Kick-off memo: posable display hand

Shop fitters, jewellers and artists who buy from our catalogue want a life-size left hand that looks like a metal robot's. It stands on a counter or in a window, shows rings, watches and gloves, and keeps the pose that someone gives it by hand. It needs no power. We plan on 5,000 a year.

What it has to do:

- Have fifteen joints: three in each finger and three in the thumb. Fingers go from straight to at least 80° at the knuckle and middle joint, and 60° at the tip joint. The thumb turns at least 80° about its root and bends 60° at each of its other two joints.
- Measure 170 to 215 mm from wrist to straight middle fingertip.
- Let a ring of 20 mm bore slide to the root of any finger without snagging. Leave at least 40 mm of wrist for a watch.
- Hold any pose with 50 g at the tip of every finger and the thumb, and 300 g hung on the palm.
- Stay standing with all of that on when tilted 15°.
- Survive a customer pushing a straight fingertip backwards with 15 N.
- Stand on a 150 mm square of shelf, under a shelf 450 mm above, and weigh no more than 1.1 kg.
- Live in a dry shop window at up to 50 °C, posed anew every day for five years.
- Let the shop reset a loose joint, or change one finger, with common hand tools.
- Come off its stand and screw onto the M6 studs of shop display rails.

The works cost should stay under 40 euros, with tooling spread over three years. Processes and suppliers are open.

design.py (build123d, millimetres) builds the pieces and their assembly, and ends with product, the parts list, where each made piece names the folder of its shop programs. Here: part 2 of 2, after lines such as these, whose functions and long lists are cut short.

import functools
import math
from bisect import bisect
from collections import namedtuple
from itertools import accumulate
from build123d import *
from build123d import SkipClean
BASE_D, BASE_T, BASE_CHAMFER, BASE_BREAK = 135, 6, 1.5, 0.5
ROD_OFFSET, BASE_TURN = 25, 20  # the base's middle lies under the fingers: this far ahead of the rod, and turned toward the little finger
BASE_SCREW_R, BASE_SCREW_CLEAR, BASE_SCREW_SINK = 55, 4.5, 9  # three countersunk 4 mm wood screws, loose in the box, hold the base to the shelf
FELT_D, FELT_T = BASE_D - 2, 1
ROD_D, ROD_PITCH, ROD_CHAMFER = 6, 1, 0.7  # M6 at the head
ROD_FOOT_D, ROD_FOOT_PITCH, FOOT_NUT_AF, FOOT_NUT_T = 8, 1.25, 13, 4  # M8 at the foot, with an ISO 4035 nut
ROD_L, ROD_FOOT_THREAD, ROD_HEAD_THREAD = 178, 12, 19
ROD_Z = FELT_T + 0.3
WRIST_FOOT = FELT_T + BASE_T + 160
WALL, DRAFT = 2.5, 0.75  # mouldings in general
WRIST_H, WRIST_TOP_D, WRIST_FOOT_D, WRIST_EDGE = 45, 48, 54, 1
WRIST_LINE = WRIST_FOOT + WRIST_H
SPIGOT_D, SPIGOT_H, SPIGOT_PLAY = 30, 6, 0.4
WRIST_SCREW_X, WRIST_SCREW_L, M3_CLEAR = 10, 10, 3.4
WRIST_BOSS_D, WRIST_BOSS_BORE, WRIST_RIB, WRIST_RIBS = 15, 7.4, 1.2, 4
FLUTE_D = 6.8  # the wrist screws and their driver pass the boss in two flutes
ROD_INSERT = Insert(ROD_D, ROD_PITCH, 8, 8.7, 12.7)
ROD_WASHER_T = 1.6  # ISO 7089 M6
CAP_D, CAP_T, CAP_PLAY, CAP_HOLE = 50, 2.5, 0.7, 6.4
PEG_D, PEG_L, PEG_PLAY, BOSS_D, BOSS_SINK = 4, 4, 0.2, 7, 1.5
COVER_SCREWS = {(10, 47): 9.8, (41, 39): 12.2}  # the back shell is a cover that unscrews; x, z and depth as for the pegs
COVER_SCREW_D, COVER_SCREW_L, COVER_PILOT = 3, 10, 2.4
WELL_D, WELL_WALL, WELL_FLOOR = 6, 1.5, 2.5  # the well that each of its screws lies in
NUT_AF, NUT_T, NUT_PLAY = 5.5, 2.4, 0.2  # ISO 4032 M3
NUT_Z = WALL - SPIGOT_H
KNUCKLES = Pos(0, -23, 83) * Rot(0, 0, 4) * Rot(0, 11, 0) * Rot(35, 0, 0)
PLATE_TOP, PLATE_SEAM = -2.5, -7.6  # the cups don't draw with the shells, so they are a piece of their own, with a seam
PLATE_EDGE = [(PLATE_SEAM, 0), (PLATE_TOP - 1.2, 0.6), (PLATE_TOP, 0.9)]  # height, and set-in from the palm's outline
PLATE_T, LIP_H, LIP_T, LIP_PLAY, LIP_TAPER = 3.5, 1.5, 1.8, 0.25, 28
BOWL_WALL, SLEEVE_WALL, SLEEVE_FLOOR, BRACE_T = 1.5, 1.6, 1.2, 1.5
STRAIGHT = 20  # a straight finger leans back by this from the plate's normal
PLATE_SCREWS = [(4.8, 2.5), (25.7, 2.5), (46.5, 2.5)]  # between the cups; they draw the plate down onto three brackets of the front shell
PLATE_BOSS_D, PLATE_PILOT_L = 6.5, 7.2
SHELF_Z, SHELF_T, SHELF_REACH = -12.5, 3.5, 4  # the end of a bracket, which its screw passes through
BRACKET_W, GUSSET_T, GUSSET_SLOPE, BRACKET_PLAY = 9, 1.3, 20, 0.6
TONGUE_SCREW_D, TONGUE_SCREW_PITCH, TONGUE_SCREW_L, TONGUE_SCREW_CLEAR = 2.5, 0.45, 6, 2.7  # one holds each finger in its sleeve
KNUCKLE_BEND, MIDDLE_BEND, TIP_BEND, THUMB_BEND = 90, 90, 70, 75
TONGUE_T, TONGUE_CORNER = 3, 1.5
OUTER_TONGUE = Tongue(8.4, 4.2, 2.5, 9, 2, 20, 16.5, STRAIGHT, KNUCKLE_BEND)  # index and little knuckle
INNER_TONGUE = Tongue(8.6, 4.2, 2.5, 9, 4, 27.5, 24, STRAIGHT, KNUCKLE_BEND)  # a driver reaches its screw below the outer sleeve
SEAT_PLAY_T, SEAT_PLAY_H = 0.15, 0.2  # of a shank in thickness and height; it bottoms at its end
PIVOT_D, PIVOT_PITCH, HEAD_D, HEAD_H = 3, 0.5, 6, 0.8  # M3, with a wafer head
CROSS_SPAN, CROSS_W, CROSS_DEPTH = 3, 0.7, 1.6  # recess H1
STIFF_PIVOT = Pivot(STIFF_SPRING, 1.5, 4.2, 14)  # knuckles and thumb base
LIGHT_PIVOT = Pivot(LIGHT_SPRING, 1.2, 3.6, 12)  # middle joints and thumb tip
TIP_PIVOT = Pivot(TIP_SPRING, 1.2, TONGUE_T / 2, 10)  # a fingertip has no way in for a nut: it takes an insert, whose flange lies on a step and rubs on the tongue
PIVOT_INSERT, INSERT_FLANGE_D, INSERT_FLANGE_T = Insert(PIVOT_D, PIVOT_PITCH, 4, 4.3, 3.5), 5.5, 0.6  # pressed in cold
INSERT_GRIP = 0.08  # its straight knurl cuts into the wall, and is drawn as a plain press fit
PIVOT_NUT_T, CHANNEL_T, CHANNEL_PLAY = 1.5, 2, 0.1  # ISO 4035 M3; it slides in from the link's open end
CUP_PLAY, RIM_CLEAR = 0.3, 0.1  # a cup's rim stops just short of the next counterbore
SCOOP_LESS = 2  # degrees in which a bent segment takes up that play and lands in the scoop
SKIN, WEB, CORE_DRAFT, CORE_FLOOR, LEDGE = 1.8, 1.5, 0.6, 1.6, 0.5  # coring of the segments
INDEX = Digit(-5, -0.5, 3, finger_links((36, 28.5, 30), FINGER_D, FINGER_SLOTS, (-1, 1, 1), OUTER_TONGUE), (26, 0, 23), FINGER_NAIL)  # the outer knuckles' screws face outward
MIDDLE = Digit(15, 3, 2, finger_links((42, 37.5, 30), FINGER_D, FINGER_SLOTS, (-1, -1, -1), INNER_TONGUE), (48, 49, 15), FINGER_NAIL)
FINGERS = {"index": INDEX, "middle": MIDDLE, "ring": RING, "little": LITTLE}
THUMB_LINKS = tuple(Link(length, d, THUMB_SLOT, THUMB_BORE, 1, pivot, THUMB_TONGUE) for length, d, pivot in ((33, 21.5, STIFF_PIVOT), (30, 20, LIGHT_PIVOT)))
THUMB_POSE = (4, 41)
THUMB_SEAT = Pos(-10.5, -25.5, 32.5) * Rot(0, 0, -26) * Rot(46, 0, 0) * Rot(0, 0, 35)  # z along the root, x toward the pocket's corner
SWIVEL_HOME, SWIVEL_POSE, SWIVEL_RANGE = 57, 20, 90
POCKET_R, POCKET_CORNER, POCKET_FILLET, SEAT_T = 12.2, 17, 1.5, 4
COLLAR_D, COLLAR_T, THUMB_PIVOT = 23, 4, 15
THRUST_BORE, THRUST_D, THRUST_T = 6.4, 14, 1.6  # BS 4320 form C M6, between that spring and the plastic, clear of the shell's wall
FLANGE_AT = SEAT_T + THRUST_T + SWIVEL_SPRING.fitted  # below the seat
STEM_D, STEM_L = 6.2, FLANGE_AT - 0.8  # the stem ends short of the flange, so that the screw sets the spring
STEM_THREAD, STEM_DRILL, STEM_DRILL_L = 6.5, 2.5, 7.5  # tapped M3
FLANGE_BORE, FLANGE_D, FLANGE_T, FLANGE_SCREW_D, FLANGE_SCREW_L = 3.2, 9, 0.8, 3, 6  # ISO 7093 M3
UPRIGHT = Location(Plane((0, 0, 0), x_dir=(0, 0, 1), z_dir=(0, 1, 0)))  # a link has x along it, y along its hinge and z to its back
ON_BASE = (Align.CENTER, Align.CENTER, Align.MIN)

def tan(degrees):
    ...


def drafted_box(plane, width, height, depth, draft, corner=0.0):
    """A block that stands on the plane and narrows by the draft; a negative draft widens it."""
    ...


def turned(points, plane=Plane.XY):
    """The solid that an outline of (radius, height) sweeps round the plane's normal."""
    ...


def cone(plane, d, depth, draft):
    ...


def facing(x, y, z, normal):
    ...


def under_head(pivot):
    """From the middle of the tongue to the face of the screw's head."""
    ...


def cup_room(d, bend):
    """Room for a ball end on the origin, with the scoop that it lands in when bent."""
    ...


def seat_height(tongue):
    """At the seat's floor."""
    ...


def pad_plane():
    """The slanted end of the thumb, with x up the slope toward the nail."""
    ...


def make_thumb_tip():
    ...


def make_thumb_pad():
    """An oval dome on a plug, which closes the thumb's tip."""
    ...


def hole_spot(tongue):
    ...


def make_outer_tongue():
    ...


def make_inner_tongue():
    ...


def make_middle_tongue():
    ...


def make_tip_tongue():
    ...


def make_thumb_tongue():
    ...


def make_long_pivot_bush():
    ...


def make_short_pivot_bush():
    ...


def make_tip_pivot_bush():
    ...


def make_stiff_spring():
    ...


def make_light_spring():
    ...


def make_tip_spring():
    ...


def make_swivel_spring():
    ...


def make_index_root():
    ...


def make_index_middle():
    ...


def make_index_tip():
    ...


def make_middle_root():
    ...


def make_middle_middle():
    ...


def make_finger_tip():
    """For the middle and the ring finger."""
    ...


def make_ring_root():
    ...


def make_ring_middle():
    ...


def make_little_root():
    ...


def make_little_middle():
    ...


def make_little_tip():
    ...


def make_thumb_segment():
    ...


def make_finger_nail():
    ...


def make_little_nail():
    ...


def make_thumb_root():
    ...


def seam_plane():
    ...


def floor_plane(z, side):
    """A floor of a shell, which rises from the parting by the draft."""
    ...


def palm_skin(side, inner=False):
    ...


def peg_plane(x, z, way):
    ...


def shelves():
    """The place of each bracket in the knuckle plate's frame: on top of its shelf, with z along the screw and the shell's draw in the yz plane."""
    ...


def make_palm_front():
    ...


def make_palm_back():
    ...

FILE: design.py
# ================================================================ knuckle plate
@functools.cache
def seam_points(inner):
    """The outline of both shells where the plate lies on them, anticlockwise in the plate's plane."""
    plane, points = seam_plane(), []
    for side in (1, -1):
        rim = max((e for e in palm_skin(side, inner).edges() if all(abs(plane.to_local_coords(e @ t).Z) < 0.01 for t in (0, 0.5, 1))), key=lambda e: e.length)
        spots = [rim.position_at((1.5 + k * (rim.length - 3) / 26) / rim.length) for k in range(27)]
        spots = [plane.to_local_coords(p) for p in spots]
        points += (spots if (spots[0].X - spots[-1].X) * side > 0 else spots[::-1])[:-1]
    return points


def seam_outline(inner, z, set_in):
    """That outline at height z, set in."""
    points = seam_points(inner)
    along = [(after - before).normalized() for before, after in zip(points[-1:] + points, points[1:] + points[:1])]
    spots = [Vector(p.X - way.Y * set_in, p.Y + way.X * set_in, z) for p, way in zip(points, along)]
    return Face(Wire([Edge.make_spline(spots, periodic=True, parameters=list(range(len(spots) + 1)))]))


def socket(finger):
    """The place of a finger's cup and sleeve on the plate."""
    return Pos(finger.x, finger.y) * Rot(0, 0, finger.turn) * UPRIGHT


@functools.cache
def plate_crown():
    with BuildPart() as part:
        loft([seam_outline(False, z, set_in) for z, set_in in PLATE_EDGE])
    return part.part


def screw_side(finger):
    """A tongue screw comes from the nearer edge of the palm."""
    return -1 if finger in (INDEX, MIDDLE) else 1


def stand(finger):
    """Where a knuckle tongue stands: its screw draws it flat against the drafted near wall of the sleeve."""
    return socket(finger) * Rot(0, 0, screw_side(finger) * CORE_DRAFT)


def sleeve_floor(finger):
    """The floor of a sleeve's slot, about the pivot. The slot's play lies away from the screw."""
    tongue = finger.links[0].tongue
    return facing(-tongue.shank, -screw_side(finger) * (SEAT_PLAY_T / 2 + tongue.shank * tan(CORE_DRAFT)), -tongue.drop, (1, 0, 0))


def sleeve(finger):
    """Bowl and sleeve under a knuckle, about its pivot."""
    link, foot, top = finger.links[0], sleeve_floor(finger).offset(-SLEEVE_FLOOR), PLATE_TOP - 2
    with BuildPart() as part:
        Sphere(link.d / 2 + CUP_PLAY + BOWL_WALL)
        split(bisect_by=Plane.YZ.offset(top), keep=Keep.BOTTOM)
        add(drafted_box(foot, TONGUE_T + SEAT_PLAY_T + 2 * SLEEVE_WALL, seat_height(link.tongue) + 2 * SLEEVE_WALL, top - foot.origin.X, -CORE_DRAFT, SLEEVE_WALL))
    return part.part


def plate_bosses():
    """A boss over each bracket, and webs that tie it to the sleeves on both sides."""
    fingers, height, made = list(FINGERS.values()), PLATE_TOP - 2.5 - SHELF_Z, []
    for (x, y), pair in zip(PLATE_SCREWS, zip(fingers, fingers[1:])):
        foot = Vector(x, y, SHELF_Z)
        made.append(cone(Plane(foot), PLATE_BOSS_D, height, -CORE_DRAFT))
        for finger in pair:
            way = Vector(finger.x - x, finger.y - finger.links[0].tongue.drop / 2 - y)
            made.append(drafted_box(Plane(foot + way / 2 + Vector(0, 0, 1), x_dir=way, z_dir=(0, 0, 1)), way.length - TONGUE_T, BRACE_T, height - 1, -CORE_DRAFT))
    return made


def plate_pilots():
    r, lead = COVER_PILOT / 2, 0.4
    return [turned([(0, 0), (r + lead, 0), (r + PLATE_PILOT_L * tan(CORE_DRAFT), lead), (r, PLATE_PILOT_L), (0, PLATE_PILOT_L)], Plane(shelf)) for shelf in shelves()]


def tongue_screw_place(finger):
    """On the sleeve's wall, where a tongue screw bears, with z toward its head."""
    spot, seat = hole_spot(finger.links[0].tongue), TONGUE_T / 2 + SLEEVE_WALL + SLEEVE_FLOOR * tan(CORE_DRAFT)
    return stand(finger) * Pos(spot.X, 0, spot.Y) * Rot(-90 * screw_side(finger), 0, 0) * Pos(0, 0, seat)


def knuckle_room(finger):
    """Cup, scoop and the tongue's slot, about the pivot."""
    link = finger.links[0]
    with BuildPart() as room:
        add(cup_room(link.d, KNUCKLE_BEND - STRAIGHT))
        add(drafted_box(sleeve_floor(finger), TONGUE_T + SEAT_PLAY_T, seat_height(link.tongue), link.tongue.shank, -CORE_DRAFT))
    return room.part


def at_knuckles(feature):
    with BuildPart() as row:
        for finger in FINGERS.values():
            with Locations(socket(finger)):
                add(feature(finger))
    return row.part


def plate_lip():
    """It locates the plate in the shells, tapers to pass their leaning walls, and is notched for the brackets."""
    with BuildPart() as lip:
        loft([seam_outline(True, PLATE_SEAM, LIP_PLAY), seam_outline(True, PLATE_SEAM - LIP_H, LIP_PLAY + LIP_H * tan(LIP_TAPER))])
        with Locations(*shelves()), Locations((0, -PLATE_BOSS_D)):
            Box(BRACKET_W + 2 * BRACKET_PLAY, 2 * BRACKET_W, 2 * (PLATE_SEAM - SHELF_Z), align=(Align.CENTER, Align.MAX, Align.MIN), mode=Mode.SUBTRACT)
    return lip.part


def scoop_wall(finger):
    d = finger.links[0].d
    return cone(Plane.YZ.rotated((0, KNUCKLE_BEND - STRAIGHT - SCOOP_LESS, 0)), d + 2 * BOWL_WALL, d, 0)


def plate_recess():
    with BuildPart() as room:
        loft([seam_outline(True, PLATE_SEAM - LIP_H, LIP_PLAY + LIP_T), seam_outline(True, PLATE_TOP - PLATE_T, LIP_PLAY + LIP_T + 0.3)])
        for finger in FINGERS.values():
            with Locations(socket(finger)):
                add(scoop_wall(finger), mode=Mode.SUBTRACT)
    return room.part


def make_knuckle_plate():
    with BuildPart() as part, SkipClean():
        add(plate_crown())
        add(plate_lip())
        add(plate_recess(), mode=Mode.SUBTRACT)
        add(at_knuckles(sleeve))
        add(plate_bosses())
        add(at_knuckles(knuckle_room), mode=Mode.SUBTRACT)
        add(plate_pilots(), mode=Mode.SUBTRACT)
        add([cone(Plane(tongue_screw_place(finger)).offset(-TONGUE_SCREW_L - 1), TONGUE_SCREW_CLEAR, TONGUE_SCREW_L + 2, 0) for finger in FINGERS.values()], mode=Mode.SUBTRACT)
    return part.part


# ================================================================ wrist and stand
def wrist_outside():
    with BuildPart() as part:
        Cone(WRIST_FOOT_D / 2, WRIST_TOP_D / 2, WRIST_H, align=ON_BASE)
        fillet(part.edges().filter_by(GeomType.CIRCLE).sort_by(Axis.Z)[-1], WRIST_EDGE / 2)
    return part.part


def wrist_socket():
    """The socket for the palm's spigot, its floor a shallow V to the spigot's draft; the screw holes; the upper bore of the boss."""
    floor, r = WRIST_H - SPIGOT_H, (SPIGOT_D + SPIGOT_PLAY) / 2
    with BuildPart() as room:
        add(turned([(0, floor - 1), (r, floor - 1), (r + SPIGOT_H * tan(2 * CORE_DRAFT), WRIST_H - 0.5), (r + 0.6, WRIST_H), (0, WRIST_H)]))
        for side in (-1, 1):
            split(bisect_by=floor_plane(floor, side), keep=Keep.TOP)
        with Locations(*[(x, 0, floor - WALL) for x in (-WRIST_SCREW_X, WRIST_SCREW_X)]):
            Cylinder(M3_CLEAR / 2, WALL + 1, align=ON_BASE)
        add(cone(Plane.XY.offset(CAP_T + ROD_INSERT.length), WRIST_BOSS_BORE, floor - CAP_T - ROD_INSERT.length + 1, -CORE_DRAFT))
    return room.part


def wrist_room():
    """The hollow from below, with the rod's boss and its ribs left standing, and the cored hole that is drilled out for the insert."""
    roof, step = WRIST_H - SPIGOT_H - WALL, SPIGOT_D / 2 + WALL
    rebate, boss = (CAP_D + CAP_PLAY) / 2, WRIST_BOSS_D / 2
    with BuildPart() as room:
        add(turned([(0, 0), (rebate + 0.1, 0), (rebate, CAP_T), (WRIST_FOOT_D / 2 - WALL - 0.2, CAP_T), (WRIST_TOP_D / 2 - WALL, WRIST_H - WALL), (step + 0.2, WRIST_H - WALL),
                    (step, roof), (boss + (roof - CAP_T) * tan(CORE_DRAFT), roof), (boss, CAP_T), (0, CAP_T)]))
        for k in range(WRIST_RIBS // 2):
            foot = Plane.XY.offset(CAP_T + 1).rotated((0, 0, 45 + k * 360 / WRIST_RIBS))
            add(drafted_box(foot, WRIST_FOOT_D, WRIST_RIB, WRIST_H, -CORE_DRAFT), mode=Mode.SUBTRACT)
        add([cone(facing(x, 0, CAP_T, (0, 0, 1)), FLUTE_D, roof - CAP_T, CORE_DRAFT) for x in (-WRIST_SCREW_X, WRIST_SCREW_X)])
        add(cone(Plane.XY.offset(CAP_T), WRIST_BOSS_BORE + 2 * ROD_INSERT.length * tan(DRAFT), ROD_INSERT.length, DRAFT))
    return room.part


def make_wrist():
    with BuildPart() as part:
        add(wrist_outside())
        add(wrist_room(), mode=Mode.SUBTRACT)
        add(wrist_socket(), mode=Mode.SUBTRACT)
        add(cone(Plane.XY.offset(CAP_T), ROD_INSERT.hole, ROD_INSERT.length, 0), mode=Mode.SUBTRACT)
    return part.part


def make_wrist_cap():
    with BuildPart() as part:
        Cylinder(CAP_D / 2, CAP_T, align=ON_BASE)
        chamfer(part.edges().sort_by(Axis.Z)[-1], 0.4)
        Cylinder(CAP_HOLE / 2, CAP_T, align=ON_BASE, mode=Mode.SUBTRACT)
    return part.part


def make_rod():
    """Turned down at its head, with a slanted shoulder."""
    foot, head, neck = ROD_FOOT_D / 2, ROD_D / 2, ROD_L - ROD_HEAD_THREAD
    return turned([(0, 0), (foot - ROD_CHAMFER, 0), (foot, ROD_CHAMFER), (foot, neck - foot + head), (head, neck), (head, ROD_L - ROD_CHAMFER), (head - ROD_CHAMFER, ROD_L), (0, ROD_L)])


def base_screw_spots():
    return [Vector(0, -BASE_SCREW_R).rotate(Axis.Z, turn) for turn in (0, 120, 240)]


def make_base():
    with BuildPart() as part:
        Cylinder(BASE_D / 2, BASE_T, align=ON_BASE)
        rims = part.edges().filter_by(GeomType.CIRCLE).sort_by(Axis.Z)
        chamfer(rims[-1], BASE_CHAMFER)
        chamfer(part.edges().filter_by(GeomType.CIRCLE).sort_by(Axis.Z)[0], BASE_BREAK)
        with Locations((0, ROD_OFFSET)):
            Cylinder(ROD_FOOT_D / 2, BASE_T, align=ON_BASE, mode=Mode.SUBTRACT)  # M8
        r, sink = BASE_SCREW_CLEAR / 2, BASE_SCREW_SINK / 2
        add([turned([(0, 0), (r, 0), (r, BASE_T - sink + r), (sink, BASE_T), (0, BASE_T)], Plane(spot)) for spot in base_screw_spots()], mode=Mode.SUBTRACT)
    return part.part


def make_felt_pad():
    with BuildPart() as part:
        Cylinder(FELT_D / 2, FELT_T, align=ON_BASE)
        add([cone(Plane(spot), BASE_SCREW_CLEAR, FELT_T, 0) for spot in base_screw_spots()], mode=Mode.SUBTRACT)
    return part.part


# ================================================================ bought parts
def pan_screw(d, length, head_d, head_h, point):
    with BuildPart() as part:
        add(turned([(0, -length), (0.38 * d, -length), (d / 2, point - length), (d / 2, 0), (head_d / 2, 0), (head_d / 2, 0.55 * head_h), (head_d / 3, head_h), (0, head_h)]))
        for turn in (0, 90):  # cross recess
            with Locations(Pos(0, 0, head_h) * Rot(0, 0, turn)):
                Box(0.55 * head_d, 0.14 * head_d, 1.2 * head_h, mode=Mode.SUBTRACT)
    return part.part


def wafer_screw(length):
    """Its head is too thin for the cross recess, which runs on into the shank."""
    r, head, point = PIVOT_D / 2, HEAD_D / 2, 0.7 * PIVOT_PITCH
    with BuildPart() as recess:
        with BuildSketch(Plane.XY.offset(HEAD_H)):
            Rectangle(CROSS_SPAN, CROSS_W)
            Rectangle(CROSS_W, CROSS_SPAN)
        extrude(amount=-CROSS_DEPTH)
        add(turned([(0, HEAD_H - CROSS_DEPTH), (CROSS_W, HEAD_H - CROSS_DEPTH), (CROSS_SPAN / 2, HEAD_H), (0, HEAD_H)]), mode=Mode.INTERSECT)
    with BuildPart() as part:
        add(turned([(0, -length), (r - point, -length), (r, point - length), (r, 0), (head, 0), (head, 0.6 * HEAD_H), (0.7 * head, HEAD_H), (0, HEAD_H)]))
        add(recess.part, mode=Mode.SUBTRACT)
    return part.part


def washer(bore, outside, thickness):
    with BuildPart() as part:
        with BuildSketch():
            Circle(outside / 2)
            Circle(bore / 2, mode=Mode.SUBTRACT)
        extrude(amount=thickness)
    return part.part


def nut(d, across_flats, thickness):
    with BuildPart() as part:
        with BuildSketch():
            RegularPolygon(across_flats / 2, 6, major_radius=False)
            Circle(d / 2, mode=Mode.SUBTRACT)
        extrude(amount=thickness)
    return part.part


def heat_set_insert(size):
    """Its face lies on the origin."""
    r, body = size.thread / 2, size.hole / 2
    return turned([(r, 0), (r, -size.length), (body, -size.length), (body, 0)])


def flanged_insert(size):
    """Its flange's face lies on the origin; the other end is pointed to find its hole."""
    r, body, flange, end = size.thread / 2, (size.hole + INSERT_GRIP) / 2, INSERT_FLANGE_D / 2, -size.length
    return turned([(r, 0), (r, end), (body - 0.2, end), (body, end + 0.4), (body, -INSERT_FLANGE_T), (flange, -INSERT_FLANGE_T), (flange, -0.1), (flange - 0.1, 0)])


# ================================================================ the pose
def chain(start, links, angles):
    """The place of each link, from the first pivot outward."""
    places = []
    for link, angle in zip(links, angles):
        places.append(start * Rot(0, angle, 0))
        start = places[-1] * Pos(link.length, 0, 0)
    return places


BASE = Rot(0, 0, BASE_TURN) * Pos(0, -ROD_OFFSET, 0)
PALM = Pos(0, 0, WRIST_LINE)
PLATE = PALM * KNUCKLES
THUMB_ROOT = PALM * THUMB_SEAT * Rot(0, 0, SWIVEL_HOME + SWIVEL_POSE)
LINKS = {**{name: finger.links for name, finger in FINGERS.items()}, "thumb": THUMB_LINKS}
POSES = {**{name: finger.pose for name, finger in FINGERS.items()}, "thumb": THUMB_POSE}
PLACES = {name: chain(PLATE * stand(finger) * Rot(0, -STRAIGHT, 0), finger.links, finger.pose) for name, finger in FINGERS.items()}
PLACES["thumb"] = chain(THUMB_ROOT * Pos(0, 0, THUMB_PIVOT) * UPRIGHT, THUMB_LINKS, THUMB_POSE)
FLAT = Rot(90, 0, 0)  # stands a stamped tongue in a link


def far_end(name, k):
    return PLACES[name][k] * Pos(LINKS[name][k].length, 0, 0)


def pivot_place(name, k, rise):
    """On a hinge's axis with z toward the screw's head, so far from the middle of the tongue."""
    return PLACES[name][k] * Rot(-90 * LINKS[name][k].side, 0, 0) * Pos(0, 0, rise)


def bush_place(name, k):
    return pivot_place(name, k, TONGUE_T / 2) * Rot(0, 0, 30)


HINGES = [(name, k) for name, links in LINKS.items() for k in range(len(links))]
STIFF_HINGES, LIGHT_HINGES, TIP_HINGES = ([(name, k) for name, k in HINGES if LINKS[name][k].pivot == pivot] for pivot in (STIFF_PIVOT, LIGHT_PIVOT, TIP_PIVOT))
NUT_HINGES = STIFF_HINGES + LIGHT_HINGES
BONDED = [(name, k) for name, k in HINGES if k + 1 < len(LINKS[name])]  # the links that carry a tongue
OUTER, INNER = ("index", "little"), ("middle", "ring")

if __name__ == "__main__":
    finger_tip, finger_nail = make_finger_tip(), make_finger_nail()
    outer_tongue, inner_tongue, middle_tongue, tip_tongue = make_outer_tongue(), make_inner_tongue(), make_middle_tongue(), make_tip_tongue()
    long_bush, short_bush, tip_bush = make_long_pivot_bush(), make_short_pivot_bush(), make_tip_pivot_bush()
    stiff_spring, light_spring, tip_spring = make_stiff_spring(), make_light_spring(), make_tip_spring()
    long_screw, short_screw, tip_screw = (wafer_screw(pivot.screw) for pivot in (STIFF_PIVOT, LIGHT_PIVOT, TIP_PIVOT))
    pivot_nut, pivot_insert = nut(PIVOT_D, NUT_AF, PIVOT_NUT_T), flanged_insert(PIVOT_INSERT)
    cover_screw = pan_screw(COVER_SCREW_D, COVER_SCREW_L, 5.3, 2, 0.4)
    tongue_screw = pan_screw(TONGUE_SCREW_D, TONGUE_SCREW_L, 5, 2.1, 0.3)
    wrist_screw, wrist_nut = pan_screw(3, WRIST_SCREW_L, 5.6, 2.4, 0.36), nut(3, NUT_AF, NUT_T)
    DOWN = Rot(180, 0, 0)
    assembly = Compound(children=[
        BASE * Pos(0, 0, FELT_T) * make_base(),  # Base-1
        BASE * make_felt_pad(),  # Felt pad-1
        Pos(0, 0, ROD_Z) * make_rod(),  # Rod-1
        Pos(0, 0, WRIST_FOOT) * DOWN * washer(6.4, 12, ROD_WASHER_T),  # Rod washer-1
        Pos(0, 0, FELT_T + BASE_T) * nut(ROD_FOOT_D, FOOT_NUT_AF, FOOT_NUT_T),  # Foot nut-1
        Pos(0, 0, WRIST_FOOT - ROD_WASHER_T) * DOWN * nut(ROD_D, 10, 3),  # Rod nut-1
        Pos(0, 0, WRIST_FOOT) * make_wrist_cap(),  # Wrist cap-1
        Pos(0, 0, WRIST_FOOT) * make_wrist(),  # Wrist-1
        Pos(0, 0, WRIST_FOOT + CAP_T) * DOWN * heat_set_insert(ROD_INSERT),  # Rod insert-1
        *[PALM * Pos(x, 0, -SPIGOT_H - WALL) * DOWN * wrist_screw for x in (-WRIST_SCREW_X, WRIST_SCREW_X)],  # Wrist screw
        *[PALM * Pos(x, 0, NUT_Z) * Rot(0, 0, 30) * wrist_nut for x in (-WRIST_SCREW_X, WRIST_SCREW_X)],  # Wrist nut
        PALM * make_palm_front(),  # Palm front-1
        PALM * make_palm_back(),  # Palm back-1
        *[PALM * peg_plane(x, z, 1).location * Pos(0, 0, WELL_FLOOR - BOSS_SINK) * cover_screw for x, z in COVER_SCREWS],  # Cover screw
        PLATE * make_knuckle_plate(),  # Knuckle plate-1
        *[PLATE * shelf * Pos(0, 0, -SHELF_T) * DOWN * cover_screw for shelf in shelves()],  # Plate screw
        PLACES["index"][0] * make_index_root(),  # Index root segment-1
        PLACES["index"][1] * make_index_middle(),  # Index middle segment-1
        PLACES["index"][2] * make_index_tip(),  # Index tip-1
        PLACES["middle"][0] * make_middle_root(),  # Middle root segment-1
        PLACES["middle"][1] * make_middle_middle(),  # Middle middle segment-1
        PLACES["middle"][2] * finger_tip,  # Finger tip-1
        PLACES["ring"][0] * make_ring_root(),  # Ring root segment-1
        PLACES["ring"][1] * make_ring_middle(),  # Ring middle segment-1
        PLACES["ring"][2] * finger_tip,  # Finger tip-2
        PLACES["little"][0] * make_little_root(),  # Little root segment-1
        PLACES["little"][1] * make_little_middle(),  # Little middle segment-1
        PLACES["little"][2] * make_little_tip(),  # Little tip-1
        THUMB_ROOT * make_thumb_root(),  # Thumb root-1
        PLACES["thumb"][0] * make_thumb_segment(),  # Thumb segment-1
        PLACES["thumb"][1] * make_thumb_tip(),  # Thumb tip-1
        *[far_end(name, 2) * finger_nail for name in ("index", "middle", "ring")],  # Finger nail
        far_end("little", 2) * make_little_nail(),  # Little nail-1
        PLACES["thumb"][1] * pad_plane().location * make_thumb_pad(),  # Thumb pad-1
        *[PLATE * stand(FINGERS[name]) * FLAT * outer_tongue for name in OUTER],  # Outer knuckle tongue
        *[PLATE * stand(FINGERS[name]) * FLAT * inner_tongue for name in INNER],  # Inner knuckle tongue
        *[far_end(name, 0) * FLAT * middle_tongue for name in FINGERS],  # Middle tongue
        *[far_end(name, 1) * FLAT * tip_tongue for name in FINGERS],  # Tip tongue
        far_end("thumb", 0) * FLAT * make_thumb_tongue(),  # Thumb tongue-1
        *[PLATE * tongue_screw_place(finger) * tongue_screw for finger in FINGERS.values()],  # Tongue screw
        *[pivot_place(name, k, -LINKS[name][k].pivot.seat) * DOWN * pivot_nut for name, k in NUT_HINGES],  # Pivot nut
        *[pivot_place(*hinge, -TIP_PIVOT.seat) * pivot_insert for hinge in TIP_HINGES],  # Pivot insert
        *[bush_place(*hinge) * long_bush for hinge in STIFF_HINGES],  # Long pivot bush
        *[bush_place(*hinge) * short_bush for hinge in LIGHT_HINGES],  # Short pivot bush
        *[bush_place(*hinge) * tip_bush for hinge in TIP_HINGES],  # Tip pivot bush
        *[pivot_place(*hinge, TONGUE_T / 2 + STIFF_PIVOT.collar) * stiff_spring for hinge in STIFF_HINGES],  # Stiff pivot spring
        *[pivot_place(*hinge, TONGUE_T / 2 + LIGHT_PIVOT.collar) * light_spring for hinge in LIGHT_HINGES],  # Light pivot spring
        *[pivot_place(*hinge, TONGUE_T / 2 + TIP_PIVOT.collar) * tip_spring for hinge in TIP_HINGES],  # Tip pivot spring
        *[pivot_place(*hinge, under_head(STIFF_PIVOT)) * long_screw for hinge in STIFF_HINGES],  # Long pivot screw
        *[pivot_place(*hinge, under_head(LIGHT_PIVOT)) * short_screw for hinge in LIGHT_HINGES],  # Short pivot screw
        *[pivot_place(*hinge, under_head(TIP_PIVOT)) * tip_screw for hinge in TIP_HINGES],  # Tip pivot screw
        THUMB_ROOT * Pos(0, 0, -SEAT_T - THRUST_T) * washer(THRUST_BORE, THRUST_D, THRUST_T),  # Swivel thrust washer-1
        THUMB_ROOT * Pos(0, 0, -FLANGE_AT) * make_swivel_spring(),  # Swivel spring-1
        THUMB_ROOT * Pos(0, 0, -FLANGE_AT - FLANGE_T) * washer(FLANGE_BORE, FLANGE_D, FLANGE_T),  # Swivel flange-1
        THUMB_ROOT * Pos(0, 0, -FLANGE_AT - FLANGE_T) * DOWN * pan_screw(FLANGE_SCREW_D, FLANGE_SCREW_L, 5.6, 2.4, 0.36),  # Swivel screw-1
    ])

    # ------------------------------------------------------------ what each hinge is made of
    SEGMENTS = {
        "index": ["Index root segment-1", "Index middle segment-1", "Index tip-1"],
        "middle": ["Middle root segment-1", "Middle middle segment-1", "Finger tip-1"],
        "ring": ["Ring root segment-1", "Ring middle segment-1", "Finger tip-2"],
        "little": ["Little root segment-1", "Little middle segment-1", "Little tip-1"],
        "thumb": ["Thumb segment-1", "Thumb tip-1"],
    }
    COVERS = dict(zip(LINKS, ["Finger nail-1", "Finger nail-2", "Finger nail-3", "Little nail-1", "Thumb pad-1"]))
    FIRST_TONGUES = {name: f"{kind} knuckle tongue-{n}" for kind, names in (("Outer", OUTER), ("Inner", INNER)) for n, name in enumerate(names, 1)}
    TONGUES = {name: [FIRST_TONGUES[name], f"Middle tongue-{n}", f"Tip tongue-{n}"] for n, name in enumerate(FINGERS, 1)}
    TONGUES["thumb"] = ["Thumb root-1", "Thumb tongue-1"]

    def hinge_copies(pieces, groups=(STIFF_HINGES, LIGHT_HINGES, TIP_HINGES)):
        """The copy at each hinge, where each group of hinges has a piece of its own."""
        return {hinge: f"{piece}-{n}" for piece, hinges in zip(pieces, groups) for n, hinge in enumerate(hinges, 1)}

    NUTS = hinge_copies(["Pivot nut", "Pivot insert"], (NUT_HINGES, TIP_HINGES))
    BUSHES, SCREWS = (hinge_copies([f"{kind} pivot {piece}" for kind in ("Long", "Short", "Tip")]) for piece in ("bush", "screw"))
    SPRINGS = hinge_copies([f"{kind} pivot spring" for kind in ("Stiff", "Light", "Tip")])

    def joint_name(name, k):
        return f"{name} {(('base', 'tip joint') if name == 'thumb' else ('knuckle', 'middle joint', 'tip joint'))[k]}"

    def body_name(name, k):
        if k < 0:
            return "thumb root" if name == "thumb" else "palm"
        return f"{name} {(('segment', 'tip') if name == 'thumb' else ('root', 'middle', 'tip'))[k]}"

    def way(place, x, y, z):
        """A direction of the place, in the product's frame."""
        return [round(v, 6) for v in (place * Pos(x, y, z)).position - place.position]

    def carried(name, k):
        """What moves with a link."""
        return [SEGMENTS[name][k], NUTS[name, k], BUSHES[name, k], SPRINGS[name, k], SCREWS[name, k], TONGUES[name][k + 1] if (name, k) in BONDED else COVERS[name]]

    def cup(name, k):
        """What a link lands on when it is bent right over."""
        return SEGMENTS[name][k - 1] if k else "Thumb root-1" if name == "thumb" else "Knuckle plate-1"

    def link_steps(name, k):
        """Built aside, ball end down: a link with its nut or insert, and its tongue, nail or pad."""
        place, link = PLACES[name][k], LINKS[name][k]
        nut_way = way(place, 0, link.side, 0) if (name, k) in TIP_HINGES else way(place, 1, 0, 0)
        steps = [{"put": [SEGMENTS[name][k]]}, {"put": [NUTS[name, k]], "from": nut_way, "travel": link.length + NUT_AF}]
        if (name, k) in BONDED:
            steps += [{"put": [TONGUES[name][k + 1]], "from": way(place, 1, 0, 0), "travel": 25}]
        else:
            steps += [{"put": [COVERS[name]], "from": way(place * pad_plane().location if name == "thumb" else place, 0, 0, 1), "travel": 10}]
        return {"group": body_name(name, k), "steps": steps}

    def digit_steps(name):
        """A digit is built on its first tongue, so that every pivot screw is in the open while its joint is set."""
        aside, steps = [], [{"put": [TONGUES[name][0]]}]
        for k, (link, place) in enumerate(zip(LINKS[name], PLACES[name])):
            aside += [link_steps(name, k)]
            steps += [{"put": ["@" + body_name(name, k)], "from": way(place, 1, 0, 0), "travel": 30},
                      *({"put": [copies[name, k]], "from": way(place, 0, link.side, 0), "travel": 22} for copies in (BUSHES, SPRINGS, SCREWS))]
        return [*aside, {"group": name, "steps": steps}]

    def posed(**angles):
        """Joint values for digits whose angles are given from straight."""
        return {joint_name(name, k): angle - POSES[name][k] for name, row in angles.items() for k, angle in enumerate(row)}

    def plated(folder):
        return {"folder": folder, "material": "ABS", "finish": "chrome"}  # satin chrome over copper and nickel

    def stamped(folder):
        return {"folder": folder, "material": "aluminium 6061-T6", "finish": "aluminium"}

    def plastics_screw(d, pitch, length):
        return {"bought": f"pan-head thread-forming screw for plastics, blunt, PT K{10 * d:.0f} x {length}", "material": "case-hardening steel 16MnCr5", "finish": "nickel",
                "grams": round(0.0045 * d * d * (length + 2 * d), 2), "threads": [{"male": True, "d": d, "pitch": -pitch, "from": [0, 0, 0], "to": [0, 0, -length]}]}

    def thread(male, d, pitch, z0, z1, x=0, y=0):
        return {"male": male, "d": d, "pitch": pitch, "from": [x, y, z0], "to": [x, y, z1]}

    def brass_insert(kind, size):
        return {"bought": f"{kind} M{size.thread} x {size.length}, {size.knurl} over the knurl, for a hole of {size.hole}", "material": "brass C360", "finish": "brass",
                "grams": round(0.0067 * (size.hole**2 - 0.8 * size.thread**2) * size.length, 2), "threads": [thread(False, size.thread, size.pitch, 0, -size.length)]}

    def pivot_screw(pivot):
        return {"bought": f"wafer-head screw M{PIVOT_D} x {pivot.screw}, head {HEAD_D} x {HEAD_H}, cross recess, with a dry nylon locking patch to DIN 267-28", "material": "cold-heading steel C10C",
                "finish": "nickel", "grams": round(0.15 + 0.044 * pivot.screw, 2), "threads": [thread(True, PIVOT_D, PIVOT_PITCH, 0, -pivot.screw)]}

    def coiled(folder):
        return {"folder": folder, "material": "spring steel", "finish": "blackened steel"}

    CLEARED = {("index", 0): {"after": {**posed(thumb=(0, 0)), "thumb swivel": 0}}}  # the thumb is straightened to let the index pass
    UP, BELOW = [0, 0, 1], [0, 0, -1]
    ROOT_OUT, ROOT_IN = way(THUMB_ROOT, 0, 0, 1), way(THUMB_ROOT, 0, 0, -1)

    # The hand has no drive, cable or supply. Each pivot screw is turned in until its joint slips at the torque below, so the stack's scatter drops out;
    # a screw has 0.5 of travel each way, and a spring that is pressed solid takes no set. No liquid locker goes near the ABS: the screws come with a dry patch.
    # At a friction of 0.3, on radii of 3.5 (far web) and 2.5 (collar, flange), a knuckle or the thumb's base holds 0.124 N m, a middle joint or the thumb's tip 0.070
    # and a fingertip 0.040. With 50 g at its tip a level digit asks 0.065 at the knuckle, 0.037 at the middle joint, 0.035 at the thumb's base and 0.015 at any
    # tip joint; the swivel holds 0.13 and asks 0.027. Wear or creep of 0.1 costs a tenth of the friction at most, and a fifth of a turn makes it good.
    # A harder push slips the joints as far as their stops: 20 N at the longest fingertip presses its lug with 26 MPa and puts 320 N across the bush,
    # which bends it with 60 MPa and presses each cheek with 22, against the ABS's yield of 42. Screw and nut carry only the spring.
    # With the back cover off, one tongue screw frees a whole finger; that is the way to the screws of the two inner knuckles.
    # With 50 g on every fingertip and 300 g on the palm, the free stand bears a slope of 18 degrees in any pose; unloaded, one of 40.
    # It takes 1.5 N at a fingertip to tip it, and the longest finger's knuckle gives way at 1.1.
    RING_KG = 0.05
    product = {
        "name": "Posable display hand",
        "yearly": 5000,
        "pieces": {
            "Base": {"folder": "base", "material": "mild steel S235", "finish": "#6b3a2a copper", "threads": [thread(False, ROD_FOOT_D, ROD_FOOT_PITCH, 0, BASE_T, 0, ROD_OFFSET)]},
            "Felt pad": {"folder": "felt_pad", "material": "felt", "finish": "black felt"},
            "Rod": {"folder": "rod", "material": "free-cutting steel 11SMnPb30", "finish": "#6b3a2a copper", "threads": [thread(True, ROD_FOOT_D, ROD_FOOT_PITCH, 0, ROD_FOOT_THREAD), thread(True, ROD_D, ROD_PITCH, ROD_L - ROD_HEAD_THREAD, ROD_L)]},
            "Wrist": plated("wrist"),
            "Wrist cap": plated("wrist_cap"),
            "Palm front": plated("palm_front"),
            "Palm back": plated("palm_back"),
            "Knuckle plate": plated("knuckle_plate"),
            **{f"{name.capitalize()} {part} segment": plated(f"{name}_{part}") for name in FINGERS for part in ("root", "middle")},
            **{f"{name.capitalize()} tip": plated(f"{name}_tip") for name in ("index", "finger", "little", "thumb")},
            **{f"{name.capitalize()} nail": plated(f"{name}_nail") for name in ("finger", "little")},
            **{f"{name.capitalize()} tongue": stamped(f"{name}_tongue") for name in ("middle", "tip", "thumb")},
            **{f"{name.capitalize()} knuckle tongue": {**stamped(f"{name}_tongue"), "threads": [thread(False, TONGUE_SCREW_D, TONGUE_SCREW_PITCH, -TONGUE_T / 2, TONGUE_T / 2, hole_spot(size).X, hole_spot(size).Y)]}
               for name, size in (("outer", OUTER_TONGUE), ("inner", INNER_TONGUE))},
            "Thumb segment": plated("thumb_segment"),
            "Thumb pad": plated("thumb_pad"),
            "Thumb root": {"folder": "thumb_root", "material": "zinc", "finish": "chrome", "threads": [thread(False, FLANGE_SCREW_D, 0.5, -STEM_L, STEM_THREAD - STEM_L)]},
            **{f"{name.capitalize()} pivot bush": {"folder": f"{name}_pivot_bush", "material": "brass C260", "finish": "brass"} for name in ("long", "short", "tip")},
            **{f"{name} pivot screw": pivot_screw(pivot) for name, pivot in (("Long", STIFF_PIVOT), ("Short", LIGHT_PIVOT), ("Tip", TIP_PIVOT))},
            "Pivot nut": {"bought": f"ISO4035 M{PIVOT_D}"},
            "Rod washer": {"bought": "ISO7089 M6"},
            "Rod nut": {"bought": "ISO4035 M6"},
            "Foot nut": {"bought": "ISO4035 M8"},
            "Rod insert": brass_insert("knurled heat-set insert", ROD_INSERT),
            "Wrist screw": {"bought": f"ISO7045 M3x{WRIST_SCREW_L}"},
            "Wrist nut": {"bought": "ISO4032 M3"},
            **{f"{name} screw": plastics_screw(COVER_SCREW_D, 1.34, COVER_SCREW_L) for name in ("Cover", "Plate")},
            "Tongue screw": {"bought": f"ISO7045 M{TONGUE_SCREW_D}x{TONGUE_SCREW_L}"},
            "Pivot insert": brass_insert(f"knurled press-in insert with a flange of {INSERT_FLANGE_D} x {INSERT_FLANGE_T},", PIVOT_INSERT),
            "Stiff pivot spring": coiled("stiff_spring"),
            "Light pivot spring": coiled("light_spring"),
            "Tip pivot spring": coiled("tip_spring"),
            "Swivel spring": coiled("swivel_spring"),
            "Swivel thrust washer": {"bought": f"large washer BS 4320 form C, {THRUST_BORE} x {THRUST_D} x {THRUST_T}", "material": "mild steel S235", "finish": "zinc steel", "grams": 1.5},
            "Swivel flange": {"bought": f"large washer ISO 7093, {FLANGE_BORE} x {FLANGE_D} x {FLANGE_T}", "material": "mild steel S235", "finish": "zinc steel", "grams": 0.35},
            "Swivel screw": {"bought": f"ISO7045 M{FLANGE_SCREW_D}x{FLANGE_SCREW_L}"},  # ordered with the same dry patch as the pivot screws
        },
        "bodies": {
            "palm": ["Palm front-1", "Palm back-1", "Knuckle plate-1"],
            "thumb root": ["Thumb root-1", "Swivel thrust washer-1", "Swivel spring-1", "Swivel flange-1", "Swivel screw-1"],
            **{body_name(*hinge): carried(*hinge) for hinge in HINGES},
        },

        "joins": [
            ["Felt pad-1", "Base-1", "glue"],
            ["Rod insert-1", "Wrist-1", "press"],  # knurled, and melted into its hole with a hot tip
            *[[NUTS[name, k], SEGMENTS[name][k], "press"] for name, k in TIP_HINGES],  # knurled, and pressed in until its flange seats
            *[[COVERS[name], SEGMENTS[name][-1], "glue"] for name in LINKS],  # solvent cement on bare ABS
            *[[TONGUES[name][k + 1], SEGMENTS[name][k], "glue"] for name, k in BONDED],  # two-part acrylic, in shear; the seat bears the moment
        ],
        "joints": [
            {"name": "thumb swivel", "type": "hinge", "on": "palm", "moves": "thumb root", "at": list(THUMB_ROOT.position), "axis": ROOT_OUT,
             "range": [-SWIVEL_POSE, SWIVEL_RANGE - SWIVEL_POSE], "holds_by": ["Swivel thrust washer-1", "Palm front-1"]},
            *[{"name": joint_name(name, k), "type": "hinge", "on": body_name(name, k - 1), "moves": body_name(name, k), "at": list(PLACES[name][k].position), "axis": way(PLACES[name][k], 0, 1, 0),
               "range": [-POSES[name][k], LINKS[name][k].tongue.bend - POSES[name][k]], "holds_by": [BUSHES[name, k], TONGUES[name][k]], **CLEARED.get((name, k), {})} for name, k in HINGES],
        ],
        "stops": [
            *[{"joint": "thumb swivel", "at": at - SWIVEL_POSE, "between": ["Thumb root-1", "Palm front-1"]} for at in (0, SWIVEL_RANGE)],
            *[{"joint": joint_name(name, k), "at": -POSES[name][k], "between": [SEGMENTS[name][k], TONGUES[name][k]]} for name, k in HINGES],
            *[{"joint": joint_name(name, k), "at": LINKS[name][k].tongue.bend - POSES[name][k], "between": [SEGMENTS[name][k], cup(name, k)]} for name, k in HINGES],
        ],
        "order": [
            *[step for name in LINKS for step in digit_steps(name)],
            {"group": "wrist", "steps": [{"put": ["Wrist-1"]}, {"put": ["Rod insert-1"], "from": BELOW, "travel": 20}]},
            {"group": "hand", "steps": [
                {"put": ["Palm front-1"]},
                {"put": ["Knuckle plate-1"], "from": way(PLATE, 0, 0, 1), "travel": 40},
                {"put": ["Plate screw-1", "Plate screw-2", "Plate screw-3"], "from": way(PLATE, 0, 0, -1), "travel": 30},
                {"put": ["@thumb"], "from": ROOT_OUT, "travel": 30},
                {"put": ["Swivel thrust washer-1"], "from": ROOT_IN, "travel": 25},
                {"put": ["Swivel spring-1"], "from": ROOT_IN, "travel": 25},
                {"put": ["Swivel flange-1"], "from": ROOT_IN, "travel": 20},
                {"put": ["Swivel screw-1"], "from": ROOT_IN, "travel": 20},
                *[step for n, (name, finger) in enumerate(FINGERS.items(), 1) for step in (
                    {"put": ["@" + name], "from": way(PLATE * stand(finger), 1, 0, 0), "travel": 60},
                    {"put": [f"Tongue screw-{n}"], "from": way(PLATE * tongue_screw_place(finger), 0, 0, 1), "travel": 45})],
                {"put": ["Wrist nut-1", "Wrist nut-2"], "from": [0, 1, 0], "travel": 20},
                {"put": ["Palm back-1"], "from": [0, 1, 0], "travel": 40},
                {"put": ["Cover screw-1", "Cover screw-2"], "from": [0, 1, 0], "travel": 40},
                {"put": ["@wrist"], "from": BELOW, "travel": 20},
                {"put": ["Wrist screw-1", "Wrist screw-2"], "from": BELOW, "travel": 60}]},
            {"group": "rod", "steps": [{"put": ["Rod-1"]}, {"put": ["Foot nut-1"], "from": BELOW, "travel": 15}]},
            {"put": ["Base-1"]},
            {"put": ["@rod"], "from": UP, "travel": 20},
            {"put": ["Felt pad-1"], "from": BELOW, "travel": 10},
            {"put": ["Rod nut-1"], "from": UP, "travel": 25},
            {"put": ["Rod washer-1"], "from": UP, "travel": 25},
            {"put": ["Wrist cap-1"], "from": UP, "travel": 25},
            {"put": ["@hand"], "from": UP, "travel": 25},  # locked with the fingers over the base's wide side
        ],
        "show": [
            {"move": {**posed(index=(0, 0, 0), middle=(0, 0, 0), ring=(0, 0, 0), little=(0, 0, 0), thumb=(0, 5)), "thumb swivel": 45}, "seconds": 1.4},
            {"move": {**posed(index=(33, 50, 46), middle=(25, 25, 15), ring=(15, 20, 10), little=(5, 10, 10), thumb=(20, 27)), "thumb swivel": -SWIVEL_POSE}, "seconds": 1.4},
            {"move": {**posed(index=(5, 0, 0), middle=(80, 75, 45), ring=(80, 80, 50), little=(80, 80, 50), thumb=(0, 10)), "thumb swivel": 0}, "seconds": 1.3},
            {"move": {**posed(index=(0, 0, 0), middle=(0, 0, 0), ring=(5, 5, 5), little=(5, 5, 5), thumb=(0, 20)), "thumb swivel": 0}, "seconds": 0.8},
            {"move": posed(thumb=(55, 45)), "seconds": 0.7},
            {"move": posed(thumb=THUMB_POSE), "seconds": 0.5},
            {"move": posed(**POSES), "seconds": 0.9},
        ],
        "drives": [],  # it is posed by hand
        "tools": [{"on": SEGMENTS[name][-1], "at": list(far_end(name, len(links) - 1).position), "payload_kg": RING_KG} for name, links in LINKS.items()],  # each digit carries jewellery at its tip
        "carries": [{"on": ["Knuckle plate-1"], "newtons": 3}, *({"on": [SEGMENTS[name][-1]], "newtons": 10 * RING_KG} for name in LINKS)],
        "spec": {"grams": 990},
    }
